**Kick-off memo: mobile robot with a collaborative arm**

Our machining customers still carry small parts by hand between cells. They want a self-driving robot with a six-axis collaborative arm and a two-finger gripper. It carries a round tray of parts, parks, picks parts from the tray and sets them on the bench at its right side. We plan 150 a year at a build cost of €45,000 each.

**Load and work**
- Tray: rim 440 mm outside diameter, bowl 400 mm wide and 40 mm deep, hanging below the rim. The tray place carries 1,000 N.
- Arm: 12 kg at the tool flange, tool included. The flange is ISO 9409-1-50-4-M6, so customers can fit their own tools.
- Supplied gripper: parts up to 1.5 kg, up to 20 mm thick where gripped.
- Bench: 800 mm high. Parts go down as far as 350 mm out from the robot's side.
- The base must not shift while the arm works at full torque.

**Driving**
- 1 m/s on indoor factory floors, with ramps of 5% and sills of 4 mm.
- Base no larger than 1,250 x 840 mm; whole robot no heavier than 350 kg.
- With the arm in its travelling position it passes aisles 1,200 mm wide and doors 2,100 mm high.
- 5.5 hours of mixed work on one charge.

**Safety**
- Built to ISO 3691-4 and ISO 10218. While driving it must detect, on every side, a 200 mm cylinder lying on the floor.
- All supplies stay below 60 V, so that customers' own staff can service it.

Layout, processes and suppliers are open. Show me where the cost aim has steered you.

The designer's answer:

**1. Load cases**

The robot must carry 100 kg on its deck, hold 12 kg at arm's length and cross uneven floors. I budget 270 kg for it. Adding up the pieces gives about 307 kg, so I use the higher figure for wheel loads. These come to about 670 N on each drive wheel, 1,190 N on the front castor pair and 490 N on the rear pair (estimates, to be weighed).

**2. Where the arm stands**

The arm could stand on the deck beside its controller. Its 208 mm foot, the 170 mm controller and the 626 mm tray fixture would then take 1,004 of the deck's 1,044 mm, leaving 40 mm for walls and clearance. I put the controller under the arm instead, in a cabinet 275 mm long.

- The cabinet frame is four 40 x 40 x 3 mm steel posts under a 20 mm head plate. The posts stand 185 mm apart along the base, so a 245 N m tilting moment puts 245 / 0.185 / 2 = 660 N on each.
- The 27 kg battery lies low under the open deck, as a counterweight.

**3. Keeping the drive wheels on the floor**

Two driven wheels at mid-length let the base turn on the spot; four castors stand at the corners. Fixed wheels would hang 0.05 x 405 x 455 / 860 = 10.7 mm clear at the foot of a 5% ramp. Sprung wheels would touch, but their grip wouldn't grow with the deck load.

So each wheel shares a rocker with a rear castor.

- The wheel takes 68 to 73% of the rocker's load, depending on which way the castor trails.
- The rocker swings 3.6° each way between rubber buffers, which lets the wheel follow about 17 mm.
- Rated thrust is 2 x 25 N m / 0.09 m = 555 N. Lifting the front castors over a 4 mm sill takes 1,190 x 19.6 / 46 = 507 N.
- With a full deck each drive wheel needs about 28 N m to climb that sill. This is above its rated 25 N m but below its 60 N m peak.

**4. Holding still under the arm**

A1 can twist the base with 400 N m. Braked wheels alone hold 0.6 x 2 x 670 x 0.25 = 201 N m, so they would slip. Two electric floor locks behind the front castors press rubber pads down with about 770 N each, leaving 540 N on each wheel. About the centre of slip this gives 0.6 x (2 x 770 x 0.32 + 2 x 540 x 0.30) = 490 N m. The locks have a static rating of 3,000 N, against an estimated 2,030 N when A2's brake stops a stretched arm.

**5. The arm: build or buy**

I expect a complete catalogue arm to take about half of the €45,000, so we build our own around bought motors, reducers and brakes. Strain-wave reducers are hollow, so power and bus leads run inside from joint to joint.

The upper arm is 520 mm and the forearm 548 mm, with 145 mm from A5 to the flange. The loads below assume the 12 kg centred 100 mm beyond the flange (for A6, 100 mm beside its axis), plus estimated link masses.

| Axis | Needed, N m | Rated / peak, N m | Reducer | Motor | Bearing tilt limit |
|---|---|---|---|---|---|
| A1 | acceleration only | 280 / 400 | size 32, 120:1 | 750 W | 580 N m |
| A2 | 245 | 280 / 400 | size 32, 120:1 | 750 W | 580 N m |
| A3 | 118 | 140 / 229 | size 25, 160:1 | 520 W | 258 N m |
| A4 | 37 | 60 / 100 | size 20, 120:1 | 260 W | 187 N m |
| A5 | 30 | 45 / 70 | size 17, 120:1 | 200 W | 124 N m |
| A6 | 12 | 45 / 70 | size 17, 120:1 | 200 W | 124 N m |

A1's bearing sees the same 245 N m as tilt. A4's carries the stretched forearm, about 100 N m. A2's brake holds 3.3 x 120 = 396 N m.

**6. Housings at 150 a year**

Seven different housings would need seven die-casting dies, which 150 sets a year can't repay. They are sand cast in A356, treated to T6 and machined at the joints. At the upper arm's hub end, 400 N m gives under 7 MPa in a closed 4.5 mm wall, so away from the cap openings casting sets the wall rather than strength.

The joint caps and radio dome are moulded in PC-ABS, since they are domed shells, and the caps must meet a gasket evenly. Their tools pay back only over several years.

**7. Seeing a cylinder on the floor**

Two 270° scanners hang in opposite corners and look out through a slot from 156 to 205 mm above the floor. The scan plane lies at 208 - 17 = 191 mm, only 9 mm below the cylinder's top. Each scanner bracket is therefore levelled between nuts on three studs. That isn't enough on a 4 mm sill, where the base pitches about the rocker pivots 527 mm behind the front castors and the plane has risen 4 x 1,186 / 527 = 9 mm half a metre ahead of the bumper: anyone lying farther off goes unseen, as does anyone over 9 / 0.05 = 180 mm past the crest of a 5% ramp that the robot is climbing. Before release the scanners and their slot must be lowered enough for both, over the whole stopping distance. The bumper is 158 mm ahead of the front castors, so even half a metre of sight past a crest puts the plane 0.05 x (158 + 500) = 33 mm under the cylinder's top, 24 mm lower than now. There is no room for that: the floor locks end 8 mm under the slot's floor, and the plate that carries the front castors 18 mm under it. The stopping distance has to be worked out first, then a new layout for the locks, the castors and whatever else lies under the slot. The model still has the slot at 156 to 205 mm and the scan plane at 191 mm.

**8. Tray and gripper**

Two 12 mm acetal plates, 25 mm apart, carry the tray's rim. Their 416 mm opening takes the bowl, with 49 mm of depth. Four of the six pegs leave the rim 3 to 4 mm of play.

The hatch below is 6 mm aluminium. Even with all 1,000 N on a line at mid-span it sees 1,000 x 436 / 4 / 3,108 = 35 MPa, against a yield strength of 240 MPa.

The gripper opens 24 mm. At a friction of 0.2 it holds 2 x 0.2 x 140 = 56 N, against 15 N for a 1.5 kg part.

**9. Power and cables**

A 51.2 V, 42 Ah battery stores 2,150 Wh, which allows an average of 390 W over 5.5 hours. In A1 to A5 the leads twist between a rubber grip and a tie, so no plug there feels the motion. The gripper gets its power through A6; its sensor lead and the camera's lead run in a 42 mm outer hose. Its first bow is 1,000 mm long, because setting down at the right takes 840 mm.

**Making**
- Chassis and cabinet frame: S235 plate, laser cut and bent where needed, with posts sawn from tube, welded and powder coated. The arm's seat is faced after welding.
- Covers: DC01 sheet, 1.5 and 2 mm, laser cut and bent. The large panels leave the cutter with square edges, which are broken by hand before painting. Front and rear end covers are the same part. The louvred panels are turret punched.
- Motor carriers, shafts and tool sleeve: turned.
- Fixture plates: cut acetal. Pegs and fingers: printed PA12.
- Bought: wheel drives, castors, floor locks, scanners, battery, controllers, gripper, reducers, motors and brakes.

**Assembly and service**
1. Build each joint core on the bench and run it in.
2. Weld and coat the chassis; fit buffers, rockers, locks, wheels and castors.
3. Fit the electrics and harness, the bumper and the end skirts, then the deck with its scanners, and level these.
4. Bolt on the cabinet frame, then controller and shell. Lower in the battery and close the hatch.
5. Fit the side skirts, covers, mat and fixture.
6. Build the arm from the foot up, latch its leads and close the caps, then fit tool and hose.

For service, the battery lifts out through the hatch under fixture and mat, and the caps open on two screws each.

**Check against the brief**
- Base size: met, 1,127 x 756 mm over bumper, charging socket and stop buttons, within 1,250 x 840 mm.
- Mass: met on estimate, 270 kg budgeted and 307 kg summed against 350 kg; to be weighed.
- Aisle and door: met, about 1,000 mm wide and 1,850 mm high, against 1,200 and 2,100 mm. The hose bows 250 mm beyond the left side, so the scanner fields are set 250 mm wider there; the bow is to be measured on the first robot.
- Speed: met, 640°/s x 90 mm = 1.0 m/s.
- Ramp: met, (307 + 100) x 9.81 x 0.05 = 200 N against 555 N. Sill: met, using peak torque when loaded.
- Tray fit: met. 1,000 N: met for the hatch; the acetal plates are to be tested.
- 12 kg at the flange: met on rated torque at full stretch; stress round the cap openings to be worked out and tested. Flange standard: met, four M6 on a 50 mm circle, 31.5 mm recess, 6 mm pin.
- Gripper: met for 1.5 kg and 20 mm. Heavier parts need another tool.
- Bench: met, about 400 mm out at 800 mm height, against 350 mm.
- Picking from the tray: the far edge of the bowl's floor is in reach, at about 825 of the arm's 1,068 mm. Clearance to the cabinet at the near edge has to be worked out.
- Base holding still: 490 against 400 N m on paper. It depends on floor friction and on the arm's position; the sum is for the arm over the deck and must be repeated with it stretched sideways; to be tested.
- 5.5 hours: not shown; average draw, losses and ageing to be worked out, then tested.
- Cylinder detection: missed on a sill and at a ramp's crest with the scan plane at 191 mm, elsewhere to be tested. The 9 mm margin is thin.
- ISO 3691-4: missed while the cylinder can go unseen. The rest of it and ISO 10218: to be tested.
- Below 60 V: met at the nominal 51.2 V, and on paper at full charge, 16 cells x 3.65 V = 58.4 V; charging voltage to be tested. Braking drives can push it higher, so the shunt must cut in below 60 V.
- €45,000: not costed; quotes are needed before release. Our own arm, sand castings, untooled sheet and shared covers serve it.

Other weak spots: with the load stretched sideways the robot tips at an estimated 15°; the arm's braking has still to be added to that sum. The side louvres open only about 11 cm² per fan, so cabinet temperature has to be worked out, then needs a test.

design.py (build123d, millimetres) builds the pieces and their assembly, and ends with product, the parts list, where each made piece names the folder of its shop programs. Part 1 of 6:

FILE: design.py
"""Mobile manipulator: a differential-drive base with a cabinet, a six-axis collaborative arm and a two-finger gripper."""
from functools import cache
from math import asin, atan2, cos, degrees, hypot, pi, radians, sin, sqrt, tan
from types import SimpleNamespace as Sizes

from build123d import *


# ---------------------------------------------------------------- screws and fits
PITCH = {3: 0.5, 4: 0.7, 5: 0.8, 6: 1.0, 8: 1.25, 10: 1.5}
CLEAR = {3: 3.4, 4: 4.5, 5: 5.5, 6: 6.6, 8: 9.0, 10: 11.0}
CAP_HEAD = {3: 5.5, 4: 7.0, 5: 8.5, 6: 10.0, 8: 13.0, 10: 16.0}  # ISO 4762
BUTTON_HEAD = {3: (5.7, 1.65), 4: (7.6, 2.2), 5: (9.5, 2.75), 6: (10.5, 3.3)}  # ISO 7380
SUNK_HEAD = 2.24  # ISO 10642, times the thread
HEX_KEY = {3: 2.5, 4: 3, 5: 4, 6: 5, 8: 6, 10: 8}
LEAD_IN, SLIP, TIGHT, BOND, SQUEEZE = 0.5, 0.04, 0.03, 0.025, 0.2  # BOND: the play of a glued seat that must run true; SQUEEZE: how far rubber is drawn into its seat
SHEET_HOLE, CLINCH_HOLE, WASHER_M4 = 7.5, 8.7, (4.3, 9, 0, 0.8)  # an M6 hole that takes up a welded frame's scatter; the hole of an M6 clinch nut; ISO 7089

# ---------------------------------------------------------------- joint cores: z is the axis, z = 0 the seam, the output looks to +z
SEAM, PILOT, BOLTS, TIES = 1, 3, 8, 4
BEARING_W, SEAL_W, V_RING_W, WASHER_T, REAR_T, LIP_T, BOARD_T = 7, 4, 4.5, 1.2, 10, 1.5, 1.6
COUNTER_T, DISC_T, DISC_PLAY, ENCODER_H, POST_IN, RING_T, RING_GAP, TIP_BEARING_W = 2, 2.8, 0.1, 15, 1, 2.5, 0.8, 4
TIE_DEPTH, DOWEL_IN, BRAKE_THREAD, O_CORD = 10, 6, 8, 1.5
DIAMOND_LAND, DIAMOND_WAIST = 0.25, 0.7  # a diamond pin's head: the width of its two lands and across its corners, times its diameter
DIAMOND_PRESS = 0.02  # its shank's oversize in an H7 hole
REAM_STOCK, REAM_RUNOUT, VENT_UNDER = 0.2, 0.6, 1  # a blind pin hole: drilled under size and deeper than it is reamed, with a narrower way for air and punch below it
BOARD_TURN, LEAD_TURN, BUS_TURN, BRAKE_TURN, ENCODER_TURN = 30, 172, 330, 305, 355  # angles in the core; +y is the side of the link's tube
BUS_AT, TOOL_PLUG_AT, PLUG_H = (4, 9), 26, 6  # BUS_AT: aside, and out from the board's bore
POWER_WIRES, BUS_D, BRAKE_LEAD_D, FLAT_LEAD_T, BEND = (3.2, 2.4, 2.1), 2.6, 1.5, 0.5, 3  # 4, 2.5 and 1.5 mm2 in PTFE; BEND: a cable's least radius, in diameters
LEAD_SLOT, GRIP_OUT, BOARD_COLLAR = 3, 1.5, 0.9  # the slot by which the motor's wires are laid into the rear flange; how far a bush or grip stands out; its collar's width on a board
TIE_BAR, TIE_OFF, TIE_WALL, TIE_CLIP_W, FUSE_SIZE, FUSE_FOOT, FUSE_INLET = (6, 14), 10, 1.2, 8, (12, 12, 36), -8, 15  # a bar that takes cable ties; TIE_OFF: from its middle to the leads

# Keyed plugs and their board sockets. mouth: from the row of pins; grip: what stands out of the socket; plus: that pole's side in the core; amps: steady and peak
# Each 48 V wire has a crimped, latched plug of its own, which passes a cable tube beside the other leads: 11.6 across corners in the arm's 15 bore, 7.8 in the wrist's 10.
ARM_POWER = Sizes(poles=2, pitch=7.2, hole=2.8, width=15.5, height=8.3, mouth=16, depth=7.5, grip=12, plus=-1, amps=(35, 60), grams=4)
WRIST_POWER = Sizes(poles=2, pitch=5, hole=1.9, width=10, height=5.2, mouth=13, depth=5, grip=8, plus=1, amps=(20, 30), grams=1)
MR30 = Sizes(name="MR30", poles=3, pitch=3.5, hole=1.9, width=11.5, height=5.4, mouth=13.2, depth=5, grip=8, amps=(15, 30), grams=2)
BARB, LATCH_H, LATCH_L = 0.4, 1.2, 5  # a latch: its catch, its height over the socket, and its reach past the mouth
IN, OUT, PLUS, MINUS = -1, 1, 1, -1

# What the cores of the arm share, and those of the wrist: shaft, cable tube, bearings and drive board
ARM_SET = dict(shaft_d=25, bore_d=19, bearing="6805", bearing_d=37, seal_d=32, tube_d=18, tip_bearing="6703", tip_d=17, tip_bearing_d=23, ear_t=4,
               board="large", board_d=80, post_r=30, power=ARM_POWER, power_at=(9, 14), motor_at=(-31, -13), lead_d=4.6, phase_d=2.1, lane_r=3.6)
WRIST_SET = dict(shaft_d=20, bore_d=15, bearing="6804", bearing_d=32, seal_d=26, tube_d=14, tip_bearing="6701", tip_d=12, tip_bearing_d=18, ear_t=4,
                 board="small", board_d=62, post_r=21, power=WRIST_POWER, power_at=(7.3, 9.5), motor_at=(-22.7, -11), lead_d=3, phase_d=1.4, lane_r=2.4)


def core(upright=False, **sizes):
    """The sizes of one joint core, with the stations along its axis. upright: its power plugs enter along the axis, not from the side."""
    c = Sizes(upright=upright, **sizes)
    c.flange_z = -c.mount_m - 1
    c.seat_z = c.flange_z - c.flange_t
    c.gear_z = -c.gear_l
    c.front_z = c.gear_z - 2.5 - WASHER_T - BEARING_W
    c.stack_z = c.front_z - 1 - c.winding
    c.carrier_z = c.stack_z - c.stack - c.winding - 1.5
    c.bearing_z = c.carrier_z - LIP_T - BEARING_W
    c.rear_z = c.carrier_z - REAR_T
    c.disc_z = c.rear_z - COUNTER_T - DISC_PLAY - DISC_T
    c.brake_z = c.rear_z - c.brake_l
    c.tail_z = c.brake_z - 1 - RING_T
    c.head_z = c.tail_z - 1 - TIP_BEARING_W
    c.tip_z = c.head_z - RING_GAP - RING_T
    c.board_z = c.brake_z - ENCODER_H
    c.back_z = c.board_z - BOARD_T
    c.tail_d, c.nose_d, c.hub_d, c.hex_key = c.shaft_d - 2, c.shaft_d - 1, c.shaft_d + 3, c.shaft_d + 2
    c.ring_d, c.head_d, c.way_d = c.shaft_d + 9, c.shaft_d + 14, c.tip_d - 2
    c.cup_z = c.seat_z - 4
    c.nose_z = c.cup_z - V_RING_W
    c.lead_hole = c.lead_d + 2
    c.lead_r = (c.stator_d - c.lead_hole) / 2 - 2.5
    c.lead_at = (c.lead_r * cos(radians(LEAD_TURN)), c.lead_r * sin(radians(LEAD_TURN)))
    c.disc_d = 2 * c.lead_r - c.lead_hole - 2
    return c


# Flanges and bolt circles are those of the catalogue's strain wave units. tilt: what the output bearing permits; hold: the brake's torque at the motor; both in N m. wire_d: the 48 V wires in its tube
LARGE = core(name="Large", gear=32, ratio=120, tilt=580, flange_d=138, flange_t=13, body_d=106, output_d=84, cup_d=80, gear_l=46, step=12,
             mount_pcd=125, mount_m=6, mount_l=25, out_pcd=68, out_m=8, out_l=25, web=12, dowel=5, tie_pcd=96, tie_m=4, tie_l=70,
             stator_d=85, gap_d=52, stack=26, winding=4.75, watts=750, brake_d=84, brake_l=16, hold=3.3, grams=(1600, 850, 250, 620, 170, 520, 50), wire_d=POWER_WIRES[0], **ARM_SET)
MEDIUM = core(name="Medium", gear=25, ratio=160, tilt=258, flange_d=107, flange_t=10, body_d=82, output_d=64, cup_d=62, gear_l=38, step=10,
              mount_pcd=96, mount_m=5, mount_l=20, out_pcd=50, out_m=6, out_l=20, web=11, dowel=4, tie_pcd=76, tie_m=3, tie_l=60,
              stator_d=70, gap_d=42, stack=18, winding=4.25, watts=520, brake_d=68, brake_l=14, hold=1.4, grams=(800, 420, 120, 270, 80, 300, 25), wire_d=POWER_WIRES[0], **ARM_SET)
ROLL = core(name="Roll", gear=20, ratio=120, tilt=187, flange_d=90, flange_t=10, body_d=74, output_d=62, cup_d=52, gear_l=33, step=9,
            mount_pcd=84, mount_m=3, mount_l=16, out_pcd=44, out_m=5, out_l=20, web=12, dowel=3, tie_pcd=67, tie_m=3, tie_l=55,
            stator_d=60, gap_d=38, stack=14, winding=4, watts=260, brake_d=60, brake_l=15, hold=0.8, grams=(470, 340, 70, 160, 50, 230, 20), wire_d=POWER_WIRES[1], upright=True, **WRIST_SET)
SMALL = core(name="Small", gear=17, ratio=120, tilt=124, flange_d=80, flange_t=9, body_d=62, output_d=50, cup_d=43, gear_l=30, step=9,
             mount_pcd=74, mount_m=3, mount_l=16, out_pcd=38, out_m=4, out_l=16, web=8, dowel=3, tie_pcd=56, tie_m=3, tie_l=55,
             stator_d=50, gap_d=32, stack=14, winding=3.75, watts=200, brake_d=49, brake_l=14, hold=0.6, grams=(370, 190, 40, 110, 30, 135, 10), wire_d=POWER_WIRES[2], **WRIST_SET)
SPLICE = Sizes(output_d=108, play=0.15, relief=0.3, out_pcd=88, out_m=6, out_l=20, web=10, dowel=5, bore_d=60)  # upper arm to its hub; relief: of the shoulder, so that only the spigot's face bears

# ---------------------------------------------------------------- arm
ARM_X, ARM_Y, TOP_Z = 334, 25, 940
FOOT_H, SHOULDER_H, UPPER_ARM_L, FOREARM_L, WRIST_OFFSET, WRIST_L = 144, 120, 520, 548, 145, 145
HUB_H, ELBOW_H = 100, 100
TURN, LEAN, DROOP, TOOL_TURN = 16, 4, 35, 28
WALL, CAP_WALL, CAP_GAP, FULLNESS, TAPER = 4.5, 2.5, 1.0, 5.5, tan(radians(1))
LUG_D, LUG_H, CAP_M, CAP_FLOOR, WELL_D, BOSS_D = 11, 10, 3, 3, 6.2, 9.2
RAW, SPOT, GASKET_SQUEEZE = 1.5, {4: 9, 5: 11, 6: 12, 8: 15}, 0.5  # the cast skin that a spot face takes off a web, and its diameter by thread

# A link is a tube along -z that sweeps into a barrel along +y. tube: (z, radius) from its end up; seam: (z, y) along the cap's edge;
# screw: (x, y, z) where the cap's screws enter their lugs; barrel_end, tube_end: what is machined there, and for which core; bars: z of the bars cast across the tube for cable ties
SHOULDER = Sizes(radius=74, face=85, tube=[(-SHOULDER_H, 73), (-100, 73), (-82, 73.5)], crown=8, seam=[(-106, -150), (-100, -52), (82, 50)], screw=(46, -23, -55),
                 barrel_end=("seat", LARGE), tube_end=("flange", LARGE))
HUB = Sizes(radius=74, face=78, tube=[(-HUB_H, 69), (-82, 70)], crown=0, seam=[(-84, -150), (-78, -50), (82, 59)], screw=(54, 0, -12),
            barrel_end=("flange", LARGE), tube_end=("flange", SPLICE))
UPPER_ARM = Sizes(radius=58, face=74, tube=[(HUB_H - UPPER_ARM_L, 69), (-340, 67), (-260, 63.5), (-135, 57.5), (-66, 56)], crown=0, seam=[(-81, -150), (-75, -40), (65, 45)], screw=(36, -8, -30),
                  barrel_end=("flange", MEDIUM), tube_end=("spigot", SPLICE), bars=(-370, -125))
ELBOW = Sizes(radius=58, face=89, tube=[(-ELBOW_H, 50), (-82, 52.5), (-66, 54.5)], crown=6, seam=[(-86, -150), (-80, -37), (65, 38)], screw=(31, -14, -44),
              barrel_end=("seat", MEDIUM), tube_end=("flange", ROLL))
FOREARM = Sizes(radius=45, face=78, tube=[(ELBOW_H + SEAM - FOREARM_L, 50), (-370, 48.5), (-260, 46.5), (-140, 45.5), (-53, 45)], crown=12, seam=[(-78, -150), (-72, -26), (53, -14)], screw=(24, -13, -42),
                barrel_end=("seat", SMALL), tube_end=("seat", ROLL), bars=(-100,))
WRIST = Sizes(radius=45, face=77, tube=[(FOREARM.face + SEAM - WRIST_OFFSET, 45), (-40, 42), (0, 41)], crown=106, seam=[(-66, -150), (-60, -62), (-28, -62), (28, 26), (60, 26)], screw=(20, -44, -24),
              barrel_end=("seat", SMALL), tube_end=("flange", SMALL))
FOOT_RIM, FOOT_FLOOR, FOOT_PCD, FOOT_M, FOOT_POCKET, FOOT_DOWEL = 104, 10, 180, 10, 20, 8
FOREARM_TIES, FUSE_X = 9, -22  # along the forearm's bar: the two ties on the cap's side, and the wrist's fuse
LAND_R, LAND_FLAT, LAND_H, SKIM = 100, 88, 3, 0.5  # the foot stands on a land that reaches through the lid to the faced head plate
FOOT_ROWS = [(98, FOOT_FLOOR), (85, 15), (77, 85), (73, FOOT_H)]  # (radius, z)
FOOT_ROOM = [(62, 0), (62, 18), (74, 55), (71, 90), (68.5, FOOT_H + LARGE.seat_z - LARGE.step)]
FOOT_BOLTS = [(FOOT_PCD / 2 * cos(radians(a)), FOOT_PCD / 2 * sin(radians(a))) for a in (33, 147, 225, 315)]  # the rear pair stands clear of the cable box, for the cutter
FOOT_DOWELS = [((FOOT_PCD / 2 + 4) * cos(radians(a)), (FOOT_PCD / 2 + 4) * sin(radians(a))) for a in (255, 0)]  # a round pin and a diamond pin
BOX_HALF, BOX_H, BOX_L, BOX_BEVEL, BOX_LEAN, BOX_GLAND_Z, GLAND_M, GLAND_PITCH = 64, 132, 222, 28, 12, 62, 20, 1.5

# ---------------------------------------------------------------- tool: z = 0 is the flange's face, +z toward the wrist
ISO_PCD, ISO_M, ISO_RECESS, ISO_DOWEL = 50, 6, 31.5, 6  # ISO 9409-1-50-4-M6
FLANGE_D, FLANGE_T, FLANGE_PCD, SLEEVE_BORE = 85, 10, 74, 62
SLEEVE_L = WRIST_L - WRIST.face - SEAM - FLANGE_T
SOCKET_Z, SOCKET_TURN, SOCKET_PITCH = 12, 237, 1.0
TOOL_PLATE_T, SPACER_T, GRIPPER_W, GRIPPER_FLANGE, GRIPPER_L, GUIDE_H, GRIPPER_BOLTS = 8, 10, 80, 22, 101, 11, 66
JAW_W, JAW_L, JAW_Y, STROKE, JAW_DROP, TAB_T, TAB_H, FINGER_SCREWS, FINGER_SCREW_Z = 26, 20, 8, 6, 11, 8, 20, 14, -14
GRIPPER_PLUG = (-20, -14)  # on both flanks
RACK_X, RACK_Z, RACK_W, RACK_L = 8, 11.5, 4, 30
FINGER_ROWS = [(24, 0), (24, -22), (20, -26), (18, -46), (5, -79)]  # (half width, z)
CAMERA_X, CAMERA_SIZE, CAMERA_SCREWS, CAMERA_PLUG = 95, (18, 56, 77), 30, (75, -18, 18)  # CAMERA_PLUG: its x, and the z of its thread and of its top
CLAMP_X, CLAMP_W, CLAMP_H, CLAMP_TILT, BRACKET_T, BRACKET_X, CLAMP_SCREWS = -133, 64, 26, 24, 4, -59, 50
HOSE_D, STRAP_T, GUARD_D, GUARD_L, GLAND_OUT, GLAND_WAY = 42, 3, 68, 40, 32, (-0.25, 0.46, 0.85)

# ---------------------------------------------------------------- base
BASE_L, BASE_W, CORNER, SKIN, SEAM_X, JOINT = 1100, 710, 74, 1.5, 363, 2
CLEARANCE, FLOOR_T, DECK_Z, DECK_T, MAT_T = 30, 8, 338, 6, 2
FLOOR_Z, UNDER_DECK = CLEARANCE + FLOOR_T, DECK_Z - DECK_T
BUMPER_Z, BUMPER_H, BUMPER_OUT, BUMPER_RIBS, RIB_W, RIB_H = 23, 27, 13, (9, 18), 3, 1.5
BUMPER_RAIL, BUMPER_LEAD = (25, 3), (150, 43, 6)  # the bar behind the bumper; x, z and hole of its lead
BUMPER_SCREW_X, BUMPER_SCREW_Z, BUMPER_WELL = 27, CLEARANCE + FLOOR_T / 2, (8.5, 4)  # the screw through each end of a bumper half; diameter and depth of its well
SKIRT_Z, SKIRT_TOP, SHELF_Z, SHELF_IN, COVER_Z, COVER_TOP, COVER_BEVEL = 50.5, 140, 156, 75, 205, 315, 26
SKIRT_SCREW_Z, COVER_SCREW_Z, SCREW_SPAN, JACK_Z, JACK_D = 66, 301, 27, 119, 15
EYE_L, EYE_H, SIDE_EYE_Z, END_EYE_Z, TOP_EYE_Z, EYE_BODY, EYE_EARS = 82, 22, 119, 223, 924, (90, 25, 25), 102
LIGHT_L, LIGHT_H, LIGHT_Z, STATUS_SIZE, STATUS_Z = 94, 14, 303, (40, 22), 225
PANEL_HOLE, PANEL_M, BASE_STOP = 22.5, 22, (397, 270)  # 22 mm control units, IEC 60947-5-1
CHARGE_SIZE, CHARGE_Z, BUTTON_YS, BUTTON_Z, INLET_Y = (84, 54), 87, (-138, -104), 92, 95
SCANNER_IN, SCANNER_Z = 45, 208  # its axis from the chamfer's face, and its body's underside
SCANNER_W, SCANNER_BODY, SCANNER_HEAD, SCANNER_SCREWS, SCANNER_PLUGS = 80, 50, (68, 50, 45), 56, (22, 24)  # a compact safety scanner, 80 x 80 x 95; head: diameter at root and tip, and length
SCANNER_STUDS, STUD_L, NUT_H = [(-49, 10), (49, 10), (0, 49)], 85, 5.2  # the three M6 studs on which it is levelled
MAT_X, MAT_SCREW_SPAN, DECK_IN = (-495, 210), (574, 514), COVER_BEVEL + 2
BEVEL_SCREW_IN, COVER_LUG_W, COVER_LUG_T = 21, 10, 5  # the screw in the middle of each cover's bevel
WALL_Y, WALL_T, WALL_X, WALL_FLANGE, FLANGE_CUT, WALL_WINDOW, TAIL_ROOM = 195, 6, 465, 56, 35, (140, 150), 168  # TAIL_ROOM: the walls' lower edge over the rear castors
BULKHEAD_X, BRIDGE_Z, BRIDGE_T, BRIDGE_SIZE, BRIDGE_WAIST, REAR_BRIDGE = 325, 128, 8, (175, 590), (135, 340), (135, 250)
WALL_PORTS, END_PORTS, PORT_Z, PORT_R = ((130, 90), (-230, -75, 75, 230)), ((70, 90), (-395, 395)), 245, 20  # windows of the long walls: size, and their x
LOW_WINDOWS, LOW_WINDOW_Z = ((120, 70), (-200, 200)), 110  # they lighten the walls
BULKHEAD_PORT, LOW_PORT = ((308, 145), 190), ((90, 56), 58)  # size, and height over the floor plate
HOLDER_XS, HOLDER_Z, HOLDER_LOOP = (-310, -152, 0, 152), 222, (42, 52)  # the rings that carry the harness along the walls
SEAM_BAR_W, SEAM_POST_T, STAY_W, STAY_T, ANGLE_T, ANGLE_FOOT, COVER_STAYS, SKIRT_STAYS = 52, 10, 32, 6, 4, 27, (120, 170), (215, 200)  # stays: x along the sides, y across the ends
BOLT_Y, DECK_XS, HATCH_XS, CABINET_XS, HATCH_X, HATCH_W = 218, (-445, -345), (-295, -140, 15, 170), (305, 345, 385), (-318, 200), 464
FRONT_CASTOR, REAR_CASTOR_X, CASTOR_D, CASTOR_W, CASTOR_TRAIL, CASTOR_HOLES, CASTOR_WELL = (440, 245), -420, 100, 40, 35, (80, 64), 184
WHEEL_D, WHEEL_W, TRACK, WHEEL_PCD, WHEEL_WELL = 180, 50, 500, 40, (170, 108)
DRIVE_D, DRIVE_L, DRIVE_FLANGE, DRIVE_PCD, OUTPUT_D, OUTPUT_L = 80, 176, 92, 100, 56, 40
# Each rocker is a bogie: it carries a drive wheel ahead of its pivot and a rear castor behind it, so the wheel takes a fixed share of the load on any floor
ROCKER_Y, ROCKER_T, PIVOT, PIN_D, BUSH_D, SIDE_PLAY, BLOCK_SIZE, BLOCK_HOLES = 200, 20, (-122, -15), 16, 18, 0.2, (56, 60, 57), (36, 36)
BUFFER_D, BUFFER_H, BUFFER_Y, NOSE, HEEL = 25, 15, 213, (105, 68), (-285, 64)  # NOSE, HEEL: a buffer's x, and the height of the rocker's edge over it
# Parked, two floor locks take the front castors' load onto rubber pads, bear the arm's tilting moment on their standing screws, and hold the base with the braked wheels against A1's torque
LOCK_AT, LOCK_D, LOCK_H, LOCK_FLANGE, LOCK_HOLES, LOCK_MOTOR, LOCK_STROKE = (285, 300), 48, 108, (72, 6), 56, (36, 105, 86), 40  # motor: diameter, reach and height
RAM_D, RAM_GUIDE, RAM_COLLAR, PAD_D = 30, 50, (38, 8), 50
FLOOR_EYE_X, HARNESS_AT, HARNESS_D, AIR_WAY = 92, (470, 0), 56, (150, 270)

# Bought cases: length, width, height, plane they stand on, centre, turn, screws
EAR, EAR_T, SOCKET_H = 16, 3, 8
CASES = {
    "Battery": Sizes(size=(200, 350, 215), z=FLOOR_Z, at=(-185, 0), turn=0, rows=(-130, 130), m=8, fins=0),
    "Floor camera": Sizes(size=(50, 50, 70), z=FLOOR_Z, at=(FLOOR_EYE_X, 0), turn=90, rows=(0,), m=5, fins=0),
    "Wheel driver": Sizes(size=(150, 56, 105), z=FLOOR_Z, at=(200, 150), turn=0, rows=(0,), m=5, fins=9),
    "Contactor": Sizes(size=(48, 44, 62), z=FLOOR_Z, at=(168, 75), turn=0, rows=(0,), m=5, fins=0),
    "Main fuse": Sizes(size=(56, 44, 36), z=FLOOR_Z, at=(172, 0), turn=0, rows=(0,), m=5, fins=0),
    "Charge relay": Sizes(size=(44, 30, 45), z=FLOOR_Z, at=(92, -85), turn=90, rows=(0,), m=5, fins=0),
    "Precharge unit": Sizes(size=(44, 30, 45), z=FLOOR_Z, at=(92, 85), turn=90, rows=(0,), m=5, fins=0),
    "Network switch": Sizes(size=(90, 30, 95), z=FLOOR_Z, at=(180, 262), turn=0, rows=(0,), m=5, fins=0),
    "Inlet relay": Sizes(size=(44, 30, 45), z=BRIDGE_Z + BRIDGE_T, at=(348, 105), turn=90, rows=(0,), m=5, fins=0),
    "Converter": Sizes(size=(160, 76, 46), z=FLOOR_Z, at=(268, 0), turn=90, rows=(0,), m=5, fins=10),
    "Computer": Sizes(size=(200, 110, 62), z=BRIDGE_Z + BRIDGE_T, at=(-398, 0), turn=90, rows=(0,), m=5, fins=14),
    "Safety controller": Sizes(size=(110, 100, 72), z=BRIDGE_Z + BRIDGE_T, at=(395, -80), turn=90, rows=(0,), m=5, fins=0),
    "Terminal block": Sizes(size=(110, 50, 42), z=BRIDGE_Z + BRIDGE_T, at=(395, 80), turn=90, rows=(0,), m=5, fins=0),
    "Arm controller": Sizes(size=(290, 170, 250), z=DECK_Z + 8, at=(335, 0), turn=90, rows=(-55, 55), m=6, fins=0),
}

# ---------------------------------------------------------------- cabinet
CABINET_X, CABINET_W, CABINET_CORNER, FACET, SHELL_T = (231, 506), 646, 50, 56, 2
PANEL_Z, PANEL_R, SIDE_PANEL_X, FRONT_PANEL_W, PANEL_GAP = (372, 888), 26, (247, 445), 400, 1.5
SIDE_SCREW_IN, SIDE_SCREW_ZS, FRONT_SCREW_Y, FRONT_SCREW_ZS, RAIL_T, RAIL_W, RAIL_EDGE = 22, (399, 630, 861), 187, (397, 660, 868), 3, 40, 10
LOUVRE_L, LOUVRE_W, LOUVRE_H, LOUVRE_ZS = 72, 12, 5, (772, 791, 810, 829, 848)
WINDOW_W, WINDOW_Z, NOTCH_W, NOTCH_Z, TRAY_DEPTH, TRAY_Z, PENDANT_SIZE = 336, (636, 845), 130, 862, 58, (404, 872), (292, 200, 36)
DOOR_W, DOOR_Z, DOOR_LAP, DOOR_PROUD, HINGE_Y, HINGE_ZS, HINGE_H, PULL_AT, PULL_SIZE = 336, (410, 628), 8, 2.5, -175, (440, 606), 30, (-88, 507), (24, 80)
SILL_SIZE = (300, TRAY_DEPTH - SHELL_T, 1)
CATCH_SIZE, PENDANT_WAY = (26, 40, 12), (0, WINDOW_Z[0] + 60)
HINGE_OUT, BEZEL_SIZE, DOME_AT, DOME_D, DOME_H, DOME_PCD, EYE_BOLT_AT, LID_SCREW_AT = 7, (190, 42), (340, -153), 130, 60, 120, (447, 205), (248, 223)
POST, POST_WALL, POST_XS, POST_Y, SOLE_T, HEAD_T, FRAME_W, FAN, FAN_Z, SWITCH_AT = 40, 3, (262, 447), 205, 8, 20, 490, 80, 810, (80, 520)
ARM_LEAD_Y, LEAD_STAY_Z, SEAT_BAND = 54, 757, 2 * LAND_R + 6  # from A1's axis to where its leads hang; the bar that they are tied to; the faced width of the head plate
ARM_WAY, LEAD_WAY, HOSE_WAY, MAGNET, MAGNET_SPAN, PENDANT_AT = (110, 130), 40, (ARM_X, ARM_Y + 160), (20, 3), 180, (-15, WINDOW_Z[0] + SILL_SIZE[2] + PENDANT_SIZE[1] / 2)

# ---------------------------------------------------------------- fixture
FIXTURE_X, FIXTURE_SIZE, FIXTURE_CORNER, OPENING, FIXTURE_T, SPACER_H, BLOCK_IN = -143, (626, 510), 43, 416, 12, 25, (186, 130)
FIXTURE_SCREWS, PEG_H, PEG_FOOT, PEG_TIP, INSERT, POST_D = (588, 390), 40, (28, 16), (18, 9), (8, 13), 18
SLEEVE_D, COLLAR_D, COLLAR_T = 8, 12, 3
PEGS = [(232, 90), (232, 270), (231, 198), (266, 166), (240, 146), (231, 18)]  # (radius, angle)


# ================================================================ features used throughout
def ring_of(diameter, count, start=0.0):
    """Points on a bolt circle."""
    return [(diameter / 2 * cos(radians(start + 360 * k / count)), diameter / 2 * sin(radians(start + 360 * k / count))) for k in range(count)]


def bolt_ring(diameter):
    return ring_of(diameter, BOLTS, 180 / BOLTS)


def corners(length, width):
    return [(x * length / 2, y * width / 2) for x in (-1, 1) for y in (-1, 1)]


def pair(x, span):
    return [(x, -span / 2), (x, span / 2)]


def outline(points, plane=Plane.XY, rounds=()):
    """A polygon on a plane. rounds: (radius, indices of the corners that take it)."""
    with BuildSketch(plane) as sketch:
        with BuildLine():
            Polyline(*points, close=True)
        make_face()
        for radius, which in rounds:
            fillet([v for v in sketch.vertices() if any(hypot(v.X - points[k][0], v.Y - points[k][1]) < 1e-6 for k in which)], radius)
    return sketch.sketch


def disc(diameter, plane=Plane.XY, at=((0, 0),)):
    with BuildSketch(plane) as sketch:
        with Locations(*at):
            Circle(diameter / 2)
    return sketch.sketch


def pad(length, width, radius, plane=Plane.XY, at=((0, 0),)):
    """A rectangle with round corners; a slot where the radius is half of the shorter side."""
    with BuildSketch(plane) as sketch:
        with Locations(*at):
            if radius == 0:
                Rectangle(length, width)
            elif radius == min(length, width) / 2:
                SlotOverall(max(length, width), min(length, width), rotation=90 * (width > length))
            else:
                RectangleRounded(length, width, radius)
    return sketch.sketch


def octagon(length, width, corner):
    a, b = length / 2, width / 2
    return [(a, corner - b), (a, b - corner), (a - corner, b), (corner - a, b), (-a, b - corner), (-a, corner - b), (corner - a, -b), (a - corner, -b)]


def turned(profile, plane=Plane.XY, mode=Mode.ADD, rounds=()):
    """Revolves a profile of (radius, z) about the plane's normal."""
    section = outline(profile, Plane(plane.origin, plane.x_dir, -plane.y_dir), rounds)
    revolve(section, Axis(plane.origin, plane.z_dir), mode=mode)


def sleeve(bore, outside, z0, z1):
    return [(bore / 2, z0), (outside / 2, z0), (outside / 2, z1), (bore / 2, z1)]


def broken(profile, *which, by=LEAD_IN):
    """The profile with a chamfer at each of the corners named."""
    out = []
    for k, here in enumerate(profile):
        ends = [profile[k - 1], profile[(k + 1) % len(profile)]]
        out += [tuple(h + (e - h) * by / hypot(end[0] - here[0], end[1] - here[1]) for h, e in zip(here, end)) for end in ends] if k in which else [here]
    return out


def rise(sketch, height, plane=Plane.XY):
    extrude(sketch, height, dir=plane.z_dir)


def sink(sketch, depth, plane=Plane.XY):
    extrude(sketch, depth, dir=-plane.z_dir, mode=Mode.SUBTRACT)


def drill(plane, points, diameter, depth):
    """Holes that enter at the plane and run against its normal."""
    sink(disc(diameter, plane, points), depth, plane)


def tap_blind(plane, points, thread, depth):
    drill(plane, points, round(thread - PITCH[thread] + 0.01, 1), depth + 3 * PITCH[thread])
    drill(plane, points, thread, depth)


def countersink(plane, points, thread, depth):
    with Locations(plane), Locations(*points):
        CounterSinkHole(CLEAR[thread] / 2, SUNK_HEAD * thread / 2, depth, 90)


def radial(distance, angle, z=0.0):
    """An upright plane that looks outward, that far from the z axis; its y is up."""
    out = Vector(cos(radians(angle)), sin(radians(angle)), 0)
    return Plane(out * distance + Vector(0, 0, z), (-out.Y, out.X, 0), out)


def level(z, way=1):
    return Plane((0, 0, z), (1, 0, 0), (0, 0, way))


def bend(plane, start, end, angle, thickness, radius):
    """Bends on from the edge start-end of the sheet that lies on the plane, with the sheet on the edge's right; + folds toward the normal.
    Gives the plane of the next flat: x along the edge, y away from it."""
    a, b = plane.from_local_coords(start), plane.from_local_coords(end)
    edge = Plane(a, b - a, plane.z_dir)
    axis = Axis(a + plane.z_dir * (thickness + radius if angle > 0 else -radius), edge.x_dir * (1 if angle > 0 else -1))
    section = outline([(0, 0), ((b - a).length, 0), ((b - a).length, thickness), (0, thickness)], Plane(a, edge.x_dir, -edge.y_dir))
    revolve(section, axis, abs(angle))
    spin = lambda v: v.rotate(Axis((0, 0, 0), axis.direction), abs(angle))
    return Plane(axis.position + spin(a - axis.position), edge.x_dir, spin(edge.z_dir))


def setback(angle, outer_radius):
    return outer_radius * tan(radians(abs(angle)) / 2)


# ================================================================ arm: castings and caps
def barrel_plane(link):
    return Plane((0, link.face, 0), (1, 0, 0), (0, 1, 0))


def tube_plane(link):
    return level(link.tube[0][0], -1)


def seam_line(link, gap):
    """The cap's edge in (y, z), gap from the casting's."""
    points = [Vector(y, z) for z, y in link.seam]
    normals = [Vector(a.Y - b.Y, b.X - a.X).normalized() for a, b in zip(points, points[1:])]
    mitres = [(a + b) / (1 + a.dot(b)) for a, b in zip([normals[0], *normals], [*normals, normals[-1]])]
    return [tuple(p + mitre * gap)[:2] for p, mitre in zip(points, mitres)]


def cap_space(link, gap=0.0):
    """All that lies on the cap's side of the seam."""
    points = seam_line(link, gap)
    with BuildPart() as space:
        extrude(outline(points + [(points[0][0], points[-1][1])], Plane.YZ), 100, both=True)
    return space.part


def lug_plane(link):
    return Plane((0, link.screw[1], 0), (1, 0, 0), (0, -1, 0))


def cap_screws(link):
    return [(side * link.screw[0], link.screw[2]) for side in (-1, 1)]


def oval(inner, outer, half):
    """An ellipse from the throat's side of a link to its back, half wide to each side."""
    across = (inner - outer).normalized()
    plane = Plane((inner + outer) / 2, across, Vector(1, 0, 0).cross(across))
    return Face(Wire([Edge.make_ellipse((inner - outer).length / 2, half, plane, a, a + 120) for a in (0, 120, 240)]))


def tube_radius(link, z):
    (z0, r0), (z1, r1) = next(pair for pair in zip(link.tube, link.tube[1:]) if z <= pair[1][0] + 1e-6)
    return r0 + (r1 - r0) * (z - z0) / (z1 - z0)


def link_sections(link, inset):
    """Sections up the tube, which crowd toward the throat and fan round it to the barrel's face; the crown swells them over the back of the core."""
    z0, r0 = link.tube[-1]
    length, throat = z0 - link.tube[0][0], -z0 - link.radius
    steps, ease, sections = max(6, round(length / 16)), min(length, 60), []
    for k in range(steps, 0, -1):
        back = length * k / steps
        front = back * (1 - 0.9 * max(1 - back / ease, 0) ** 2)
        r_front, r_back = tube_radius(link, z0 - front) - inset, tube_radius(link, z0 - back) - inset
        sections.append(oval(Vector(0, r_front, z0 - front), Vector(0, -r_back, z0 - back), (r_front + r_back) / 2))
    for angle in range(0, 91, 5):
        s, c = sin(radians(angle)), cos(radians(angle))
        near = 1 / hypot(s / (throat + inset), c / (link.face - r0 + inset))
        far = ((s / (2 * link.radius + throat - inset)) ** FULLNESS + (c / (link.face + r0 - inset)) ** FULLNESS) ** (-1 / FULLNESS)
        far += link.crown * sin(pi * min(angle / 60, 1)) ** 2
        barrel = sin(pi / 2 * min(angle / 42, 1)) ** 2
        half = r0 + (link.radius - r0 - TAPER * c * (near + far) / 2) * barrel - inset
        far *= 1 - TAPER * c * barrel
        sections.append(oval(Vector(0, link.face - c * near, z0 + s * near), Vector(0, link.face - c * far, z0 + s * far), half))
    return sections


def link_body(link, inset=0.0):
    """The skin of a link, or the room that lies inset under it."""
    with BuildPart() as body:
        if link is WRIST:
            r, top = link.radius - inset, inset - link.crown
            turned([(0, top), (r - 9, top), (r - TAPER * (link.face + 45), -45), (r, link.face), (0, link.face)], Plane((0, 0, 0), (0, 0, 1), (0, 1, 0)), rounds=[(22 - inset, [1]), (150, [2])])
            turned([(0, link.tube[0][0]), *[(r - inset, z) for z, r in link.tube], (0, 0)], Plane.XY.rotated((0, 0, 90)))
        else:
            loft(link_sections(link, inset))
    return body.part


def end_depth(kind, c):
    return {"seat": lambda: c.step - c.seat_z, "flange": lambda: PILOT + c.web, "spigot": lambda: c.web + 4}[kind]()


def end_wall(kind, c):
    """As cast, a web stands proud of the spot faces under its screws."""
    return end_depth(kind, c) + RAW * (kind == "flange")


def bush_seat(c):
    return c.bore_d + 6


def end_bore(kind, c, depth):
    """The profile that is machined out of an end, in (radius, z) from its face."""
    if kind == "seat":
        return broken([(0, 0), (c.flange_d / 2 + 3, 0), (c.flange_d / 2, 0), (c.flange_d / 2, c.seat_z), (c.body_d / 2 + 0.5, c.seat_z), (c.body_d / 2 + 0.5, -depth), (0, -depth)], 2)
    if kind == "flange":
        return broken([(0, 0), (c.output_d / 2 + 3, 0), (c.output_d / 2, 0), (c.output_d / 2, -PILOT), (c.bore_d / 2 + 0.5, -PILOT), (c.bore_d / 2 + 0.5, -depth), (0, -depth)], 2)
    return [(0, PILOT), (c.bore_d / 2 + 0.5, PILOT), (c.bore_d / 2 + 0.5, -depth), (0, -depth)]


def dowel_at(kind, c):
    return (-c.out_pcd / 2 if kind == "spigot" else c.out_pcd / 2, 0)


def seat_pin_at(c):
    return (c.mount_pcd / 2, 0)


def machine_end(plane, kind, c):
    """seat: centres a core's flange, which a diamond pin clocks, shut in between the two. flange: is bolted to an output. spigot: the upper arm's end"""
    depth = end_wall(kind, c)
    if kind == "spigot":
        sink(disc(2 * c.output_d, plane), c.relief, plane)
        turned(broken(sleeve(0, c.output_d - c.play, -c.relief, PILOT), 2), plane)
    turned([p for k, p in enumerate(end_bore(kind, c, depth)) if kind == "spigot" or k != 1], plane, Mode.SUBTRACT)
    if kind == "seat":
        drill(plane.offset(c.seat_z), bolt_ring(c.mount_pcd), c.mount_m, c.step)
        for under, deep in ((0, DOWEL_IN), (REAM_STOCK, DOWEL_IN + REAM_RUNOUT), (VENT_UNDER, c.step)):
            drill(plane.offset(c.seat_z), [seat_pin_at(c)], c.dowel - under, deep)
    else:
        drill(plane.offset(PILOT), bolt_ring(c.out_pcd), c.out_m if kind == "spigot" else CLEAR[c.out_m], depth + PILOT)
        drill(plane.offset(PILOT), [dowel_at(kind, c)], c.dowel, depth + PILOT)
    if kind == "flange":
        drill(plane.offset(RAW - depth), bolt_ring(c.out_pcd), SPOT[c.out_m], RAW)
        if c is not SPLICE:
            drill(plane.offset(RAW - depth), [(0, 0)], bush_seat(c), RAW)


def link_ends(link):
    return [(barrel_plane(link), *link.barrel_end, link.radius), (tube_plane(link), *link.tube_end, link.tube[0][1])]


def link_room(link):
    """The cored room: inside the wall, less the end walls, the lugs for the cap and the bars for cable ties."""
    lugs = lug_plane(link)
    with BuildPart() as room:
        add(link_body(link, WALL))
        for plane, kind, c, radius in link_ends(link):
            sink(disc(2 * radius - WALL, plane.offset(1)), end_wall(kind, c) + 1, plane)
        sink(pad(60, LUG_D, LUG_D / 2, lugs, [(x * (1 + (30 - LUG_D / 2) / abs(x)), z) for x, z in cap_screws(link)]), LUG_H, lugs)
        for z in getattr(link, "bars", ()):
            extrude(pad(*TIE_BAR, 2, Plane.YZ, [(-TIE_OFF, z)]), 2 * link.radius, both=True, mode=Mode.SUBTRACT)
    return room.part


def link_casting(link):
    with BuildPart() as casting:
        add(link_body(link))
        add(link_room(link), mode=Mode.SUBTRACT)
        add(cap_space(link), mode=Mode.SUBTRACT)
        for plane, kind, c, _ in link_ends(link):
            machine_end(plane, kind, c)
        drill(lug_plane(link), cap_screws(link), CAP_M, LUG_H)
    return casting.part


def cover_wall(space, room, plane, screws, boss):
    """What lies outside a moulded cover's hollow: its space less its room, and a drafted boss on the plane at each screw."""
    with BuildPart() as wall:
        add(space)
        add(room, mode=Mode.SUBTRACT)
        for at in screws:
            turned([(0, 0), (boss / 2, 0), (boss / 2 + 80 * TAPER, 80), (0, 80)], plane.shift_origin(plane.from_local_coords(at)))
    return wall.part


def screw_wells(plane, screws, well, thread):
    with BuildPart() as wells:
        for at in screws:
            turned([(0, 0), (CLEAR[thread] / 2, 0), (CLEAR[thread] / 2, CAP_FLOOR), (well / 2, CAP_FLOOR), (well / 2 + 80 * TAPER, CAP_FLOOR + 80), (0, CAP_FLOOR + 80)], plane.shift_origin(plane.from_local_coords(at)))
    return wells.part


def moulded_cover(skin, wall, wells):
    with BuildPart() as cover:
        add(skin)
        add(wall, mode=Mode.INTERSECT)
        add(wells, mode=Mode.SUBTRACT)
    return cover.part


def link_cap(link):
    """A shell with two sunk screws; their wells stand on the casting's lugs."""
    lugs, screws = lug_plane(link), cap_screws(link)
    return moulded_cover(link_body(link), cover_wall(cap_space(link, CAP_GAP), link_body(link, CAP_WALL), lugs, screws, BOSS_D), screw_wells(lugs, screws, WELL_D, CAP_M))


def make_cap_gasket(link):
    """A foam strip on the cap's edge, squeezed by a third."""
    with BuildPart() as gasket:
        add(link_body(link, 0.2))
        extrude(outline(seam_line(link, -GASKET_SQUEEZE) + seam_line(link, CAP_GAP)[::-1], Plane.YZ), 100, both=True, mode=Mode.INTERSECT)
        add(link_body(link, CAP_WALL), mode=Mode.SUBTRACT)
    return gasket.part


def make_shoulder():
    return link_casting(SHOULDER)


def make_arm_hub():
    return link_casting(HUB)


def make_upper_arm():
    return link_casting(UPPER_ARM)


def make_elbow():
    return link_casting(ELBOW)


def make_forearm():
    return link_casting(FOREARM)


def make_wrist():
    return link_casting(WRIST)


def make_shoulder_cap():
    return link_cap(SHOULDER)


def make_hub_cap():
    return link_cap(HUB)


def make_upper_arm_cap():
    return link_cap(UPPER_ARM)


def make_elbow_cap():
    return link_cap(ELBOW)


def make_forearm_cap():
    return link_cap(FOREARM)


def make_wrist_cap():
    return link_cap(WRIST)


def foot_box(inset, floor):
    """The cable box behind the foot, drafted from the parting."""
    top, back, bevel = BOX_H - inset, BOX_L - inset, BOX_BEVEL - inset / 2
    side = outline([(30, floor - 6), (back, floor - 6), (back, top - bevel), (back - bevel - BOX_LEAN, top), (30, top)], Plane.YZ, [(14, [2, 3])])
    with BuildPart() as box:
        extrude(side, BOX_HALF - inset, both=True, taper=2)
        fillet([e for e in box.edges() if abs(abs(e.center().X) - BOX_HALF + inset) < 1e-3 and e.center().Z > floor and e.center().Y > 40], 9 - inset)
        split(bisect_by=level(floor), keep=Keep.TOP)
    return box.part


def foot_body():
    with BuildPart() as body:
        turned([*FOOT_ROWS, (0, FOOT_H), (0, 0), (FOOT_RIM, 0), (FOOT_RIM, FOOT_FLOOR - 2)], Plane.XY.rotated((0, 0, 90)), rounds=[(20, [1]), (900, [2])])
        add(foot_box(0, 0))
    return body.part


def land_shape(plane, gap=0):
    """Flat on one side, where the lid is bent down."""
    with BuildSketch(plane) as land:
        Circle(LAND_R + gap)
        split(bisect_by=Plane.YZ.offset(-LAND_FLAT - gap), keep=Keep.TOP)
    return land.sketch


def foot_room():
    with BuildPart() as room:
        turned([(0, 0), *FOOT_ROOM, (0, FOOT_ROOM[-1][1])], Plane.XY.rotated((0, 0, 270)))
        add(foot_box(WALL + 1, 0))
        sink(disc(2 * FOOT_ROWS[-1][0], level(FOOT_H)), FOOT_H - FOOT_ROOM[-1][1])
    return room.part


def make_foot():
    with BuildPart() as foot:
        add(foot_body())
        rise(land_shape(level(-LAND_H)), LAND_H)
        room = foot_room()
        add(room, mode=Mode.SUBTRACT)
        sink(room.faces().sort_by(Axis.Z)[0], LAND_H)
        machine_end(level(FOOT_H), "seat", LARGE)
        drill(level(FOOT_H), FOOT_BOLTS, FOOT_POCKET, FOOT_H - FOOT_FLOOR)
        drill(level(FOOT_FLOOR), FOOT_BOLTS, CLEAR[FOOT_M], FOOT_FLOOR + LAND_H)
        drill(level(FOOT_FLOOR + 6), FOOT_DOWELS, FOOT_DOWEL, FOOT_FLOOR + 6 + LAND_H)
        drill(Plane((0, BOX_L + 1, BOX_GLAND_Z), (1, 0, 0), (0, 1, 0)), [(0, 0)], GLAND_M, 12)
    return foot.part


# ================================================================ joint cores; each piece lies as it does in its core
def make_motor_carrier(c):
    """Holds the stator, the shaft seal, and the floating front bearing with its wave washer; its spigot centres it in the reducer."""
    front, seat = c.gear_z + 2, c.front_z + BEARING_W + WASHER_T
    profile = [(c.seal_d / 2, front), (c.cup_d / 2 + 0.5 - SLIP / 2, front), (c.cup_d / 2 + 0.5 - SLIP / 2, c.gear_z), (c.body_d / 2, c.gear_z), (c.body_d / 2, c.carrier_z),
               (c.stator_d / 2, c.carrier_z), (c.stator_d / 2, c.stack_z), (c.stator_d / 2 - 1.5, c.stack_z), (c.stator_d / 2 - 1.5, c.front_z),
               (c.bearing_d / 2, c.front_z), (c.bearing_d / 2, seat), (c.seal_d / 2, seat)]
    with BuildPart() as carrier:
        turned(broken(profile, 0, 1, 3, 4, 5, 9))
        drill(level(c.gear_z), ring_of(c.tie_pcd, TIES, 45), CLEAR[c.tie_m], c.gear_z - c.carrier_z)
    return carrier.part


def make_rear_flange(c):
    """Closes the motor. The rear bearing lies between its lip and the brake's spigot, and holds the shaft both ways.
    The motor's wires, with their plug on, are laid into their hole through the slot."""
    spigot, lip, seat = c.stator_d / 2 - SLIP / 2, c.bearing_d / 2 - 2, c.carrier_z - LIP_T
    profile = [(lip, c.carrier_z), (spigot - 2, c.carrier_z), (spigot - 2, c.carrier_z + 2), (spigot, c.carrier_z + 2), (spigot, c.carrier_z), (c.body_d / 2, c.carrier_z),
               (c.body_d / 2, c.rear_z), (c.bearing_d / 2, c.rear_z), (c.bearing_d / 2, seat), (lip, seat)]
    with BuildPart() as flange:
        turned(broken(profile, 0, 3, 6, 7))
        drill(level(c.carrier_z), ring_of(c.tie_pcd, TIES, 45), CLEAR[c.tie_m], REAR_T)
        drill(level(c.carrier_z), [c.lead_at], c.lead_hole, REAR_T)
        sink(pad(c.body_d / 2, LEAD_SLOT, 0, level(c.carrier_z + 2).rotated((0, 0, LEAD_TURN)), [(c.lead_r + c.body_d / 4, 0)]), REAR_T + 2)
    return flange.part


def make_input_shaft(c):
    """From the front: wave generator, seal and bearing, rotor against its collar, bearing, brake hub, and encoder ring against its shoulder."""
    nose, seat, hub, tail = c.nose_d / 2, c.shaft_d / 2 + 0.005, c.hub_d / 2, c.tail_d / 2
    shoulder, ring = c.bearing_z + BEARING_W, c.tail_z + RING_T
    profile = [(c.bore_d / 2, c.nose_z), (nose, c.nose_z), (nose, c.gear_z + 3), (seat, c.gear_z + 2.2), (seat, c.front_z), (hub, c.front_z), (hub, c.stack_z + 2), (hub + 1.5, c.stack_z + 2), (hub + 1.5, c.stack_z),
               (hub, c.stack_z), (hub, shoulder), (seat, shoulder), (seat, c.bearing_z + 0.2), (nose, c.bearing_z + 0.2), (nose, ring), (tail, ring), (tail, c.tail_z), (c.bore_d / 2, c.tail_z)]
    with BuildPart() as shaft:
        turned(broken(profile, 1, 10, 16, by=0.3))
    return shaft.part


def make_cable_tube(c):
    """Turns with the output and keeps the cables off the input shaft. Its tip runs in a bearing beside the output encoder's ring."""
    bore, tube, tip, shoulder = c.way_d / 2, c.tube_d / 2, c.tip_d / 2 + 0.005, c.head_z + TIP_BEARING_W
    profile = [(bore, SEAM + PILOT), (tube + 3, SEAM + PILOT), (tube + 3, PILOT - 1), (tube + 1, PILOT - 1), (tube + 1, -8), (tube, -8), (tube, shoulder), (tip, shoulder), (tip, c.tip_z), (bore, c.tip_z)]
    with BuildPart() as body:
        turned(broken(profile, 0, 4, 8, 9, by=0.3))
    return body.part


def socket_pins(kind):
    return [((k - (kind.poles - 1) / 2) * kind.pitch, 0) for k in range(kind.poles)]


def board_seat(c):
    """The board's own axes in the core; its top looks away from the motor."""
    return Location((0, 0, c.board_z), (0, 0, BOARD_TURN)) * Rot(180, 0, 0)

def make_drive_board(c):
    with BuildPart() as board:
        rise(disc(c.board_d), BOARD_T)
        drill(level(BOARD_T), [(0, 0)], c.tip_d, BOARD_T)
        drill(level(BOARD_T), ring_of(2 * c.post_r, 3), 3.2, BOARD_T)
        for name, kind in (("power in", c.power), ("power out", c.power), ("motor", MR30)):
            socket = board_seat(c).inverse() * board_places(c)[name]
            drill(level(BOARD_T), [tuple((socket * Pos(*pin)).position)[:2] for pin in socket_pins(kind)], kind.hole, BOARD_T)
    return board.part


def plug_nose(kind, play):
    """The section of a plug's nose, on the socket's mouth; the bevels at one side are its key."""
    half, low, high, key = kind.width / 2 - 0.8 + play, 0.8 - play, kind.height - 0.8 + play, kind.height / 5
    return outline([(-half, low), (half - key, low), (half, low + key), (half, high - key), (half - key, high), (-half, high)], Plane.XZ.offset(-kind.mouth))


def make_socket(kind):
    """z = 0 is the board, y = 0 the row of its pins."""
    with BuildPart() as socket:
        rise(pad(kind.width, kind.mouth + 1.5, 0, at=[(0, (kind.mouth - 1.5) / 2)]), kind.height)
        rise(disc(kind.hole - 0.3, level(-BOARD_T - 1), socket_pins(kind)), BOARD_T + 1)
        extrude(plug_nose(kind, SLIP), kind.depth, dir=(0, -1, 0), mode=Mode.SUBTRACT)
    return socket.part


def make_plug(kind):
    """Lies as it does in its socket, whose sprung contacts hold it."""
    with BuildPart() as plug:
        rise(pad(kind.width, kind.grip, 1, level(0.2), [(0, kind.mouth + kind.grip / 2)]), kind.height - 0.4)
        extrude(plug_nose(kind, 0), kind.depth - 0.2, dir=(0, -1, 0))
    return plug.part


def power_mouth(c):
    """The face of a power socket, in the socket's axes: x along its poles, y toward the latches."""
    return level(c.power.mouth) if c.upright else Plane((0, c.power.mouth, c.power.height / 2), (-1, 0, 0), (0, 1, 0))


def pole_seat(c, strand):
    mouth = power_mouth(c)
    return mouth.shift_origin(mouth.origin - Vector(strand * c.power.plus * c.power.pitch / 2, 0, 0))


def pole_nose(c, strand, play):
    """Its key is two bevels: on the latch's side for plus, on the other for minus."""
    half, high, key = c.power.pitch / 2 - 0.8 + play, c.power.height / 2 - 0.8 + play, c.power.pitch / 5
    return outline([(strand * x, strand * y) for x, y in ((-half, -high), (half, -high), (half, high - key), (half - key, high), (key - half, high), (-half, high - key))], pole_seat(c, strand))


def latch_plane(seat):
    """x runs out from the middle of a plug, y toward its wire."""
    return Plane(seat.origin, seat.y_dir, seat.x_dir)


def make_power_socket(c):
    """z = 0 is the board, y = 0 the row of its pins. The plugs' latches drop behind its ridge."""
    kind, mouth = c.power, power_mouth(c)
    top, crest = kind.height / 2, kind.height / 2 + BARB + SLIP
    with BuildPart() as socket:
        extrude(pad(kind.width, kind.height, 0, mouth), kind.mouth + 1.5 * (not c.upright), dir=-mouth.z_dir)
        rise(disc(kind.hole - 0.3, level(-BOARD_T - 1), socket_pins(kind)), BOARD_T + 1)
        extrude(outline([(top, -3), (crest, -3), (crest, -2), (top, -0.5)], latch_plane(mouth)), kind.width / 2, both=True)
        for strand in (PLUS, MINUS):
            sink(pole_nose(c, strand, SLIP), kind.depth, mouth)
    return socket.part


def make_power_plug(c, strand):
    """Lies as it does in its socket."""
    kind, seat = c.power, pole_seat(c, strand)
    top = kind.height / 2
    under, over, barb = top + BARB + 2 * SLIP, top + LATCH_H, top + SLIP
    with BuildPart() as plug:
        rise(pad(kind.pitch - 0.2, kind.height - 0.4, 1, seat), kind.grip, seat)
        extrude(pole_nose(c, strand, 0), kind.depth - 0.2, dir=-seat.z_dir)
        latch = [(top - 0.2, 6), (top - 0.2, 4), (under, 4), (under, -3 - SLIP), (barb, -3 - SLIP), (barb, -3.7), (under, -LATCH_L), (over, -LATCH_L), (over, 6)]
        extrude(outline(latch, latch_plane(seat)), kind.pitch / 4, both=True)
    return plug.part


def race(c, play):
    """The crossed-roller bearing's face between the reducer's case and its output, from the front back."""
    r, mid = c.output_d / 2 + play, c.seat_z / 2
    return [(r, mid + 4), (r + 4, mid), (r, mid - 4), (r, c.seat_z - 2)]


def make_reducer_case(c):
    """Circular spline and outer ring of the crossed-roller bearing, with the groove for the O-ring."""
    r, cup = c.flange_d / 2 - SLIP / 2, c.cup_d / 2 + 0.5
    profile = [(c.body_d / 2, -0.5), (c.body_d / 2, c.flange_z), (r, c.flange_z), (r, c.seat_z), (c.body_d / 2, c.seat_z), (c.body_d / 2, c.gear_z),
               (cup + 2.6, c.gear_z), (cup + 2.6, c.gear_z + 1.2), (cup + 0.4, c.gear_z + 1.2), (cup + 0.4, c.gear_z), (cup, c.gear_z), (cup, c.seat_z - 2.2), (c.output_d / 2 + 0.05, c.seat_z - 2.2),
               *race(c, 0.05)[2::-1], (c.output_d / 2 + 0.05, -0.5)]
    with BuildPart() as case:
        turned(broken(profile, 3))
        drill(level(c.flange_z), bolt_ring(c.mount_pcd), CLEAR[c.mount_m], c.flange_t)
        drill(level(c.seat_z, -1), [seat_pin_at(c)], c.dowel + 0.02, DOWEL_IN + 0.5)
        drill(level(c.gear_z, -1), ring_of(c.tie_pcd, TIES, 45), c.tie_m, TIE_DEPTH)
    return case.part


def make_reducer_output(c):
    """Inner ring of the crossed-roller bearing, with the flexspline's cup."""
    top, cup, hole = SEAM + PILOT, c.cup_d / 2, c.tube_d / 2 + 1 - TIGHT / 2
    profile = [(c.output_d / 2 - SLIP / 2, top), (c.output_d / 2 - SLIP / 2, 0), (c.output_d / 2, 0), *race(c, 0), (cup, c.seat_z - 2), (cup, c.gear_z + 3), (cup - 0.8, c.gear_z + 3), (cup - 0.8, c.cup_z),
               (hole, c.cup_z), (hole, PILOT - 1), (c.tube_d / 2 + 3.2, PILOT - 1), (c.tube_d / 2 + 3.2, top)]
    with BuildPart() as output:
        turned(broken(profile, 0))
        drill(level(top), bolt_ring(c.out_pcd), c.out_m, c.out_l - c.web + 2)
        drill(level(top), [(c.out_pcd / 2, 0)], c.dowel - 0.01, DOWEL_IN)
    return output.part


def make_ring(bore, outside, z0, z1, *chamfered):
    with BuildPart() as ring:
        turned(broken(sleeve(bore, outside, z0, z1), *chamfered, by=0.3))
    return ring.part


def make_wave_generator(c):
    return make_ring(c.nose_d - TIGHT, c.cup_d - 1.8, c.gear_z + 3, c.nose_z, 0, 3)


def make_stator(c):
    """The lamination stack with the end windings."""
    r, gap, back = c.stator_d / 2 - SLIP / 2, c.gap_d / 2 + 0.4, c.stack_z - c.stack
    profile = [(gap, c.stack_z), (gap + 1.5, c.stack_z), (gap + 1.5, c.stack_z + c.winding), (r - 2.5, c.stack_z + c.winding), (r - 2.5, c.stack_z), (r, c.stack_z),
               (r, back), (r - 2.5, back), (r - 2.5, back - c.winding), (gap + 1.5, back - c.winding), (gap + 1.5, back), (gap, back)]
    with BuildPart() as stator:
        turned(profile, rounds=[(1.5, [2, 3, 8, 9]), (0.5, [5])])
    return stator.part


def make_rotor(c):
    return make_ring(c.hub_d + SLIP, c.gap_d, c.stack_z - c.stack, c.stack_z, 0, 3)


def ball_track(bore, outside, width, play):
    r, mid, ball = bore / 2 + (outside - bore) / 6, width / 2, (outside - bore) / 10
    return [(r + 6 * play, 0), (r + play, mid - ball), (r - ball / 2 + play, mid), (r + play, mid + ball), (r + 6 * play, width)]
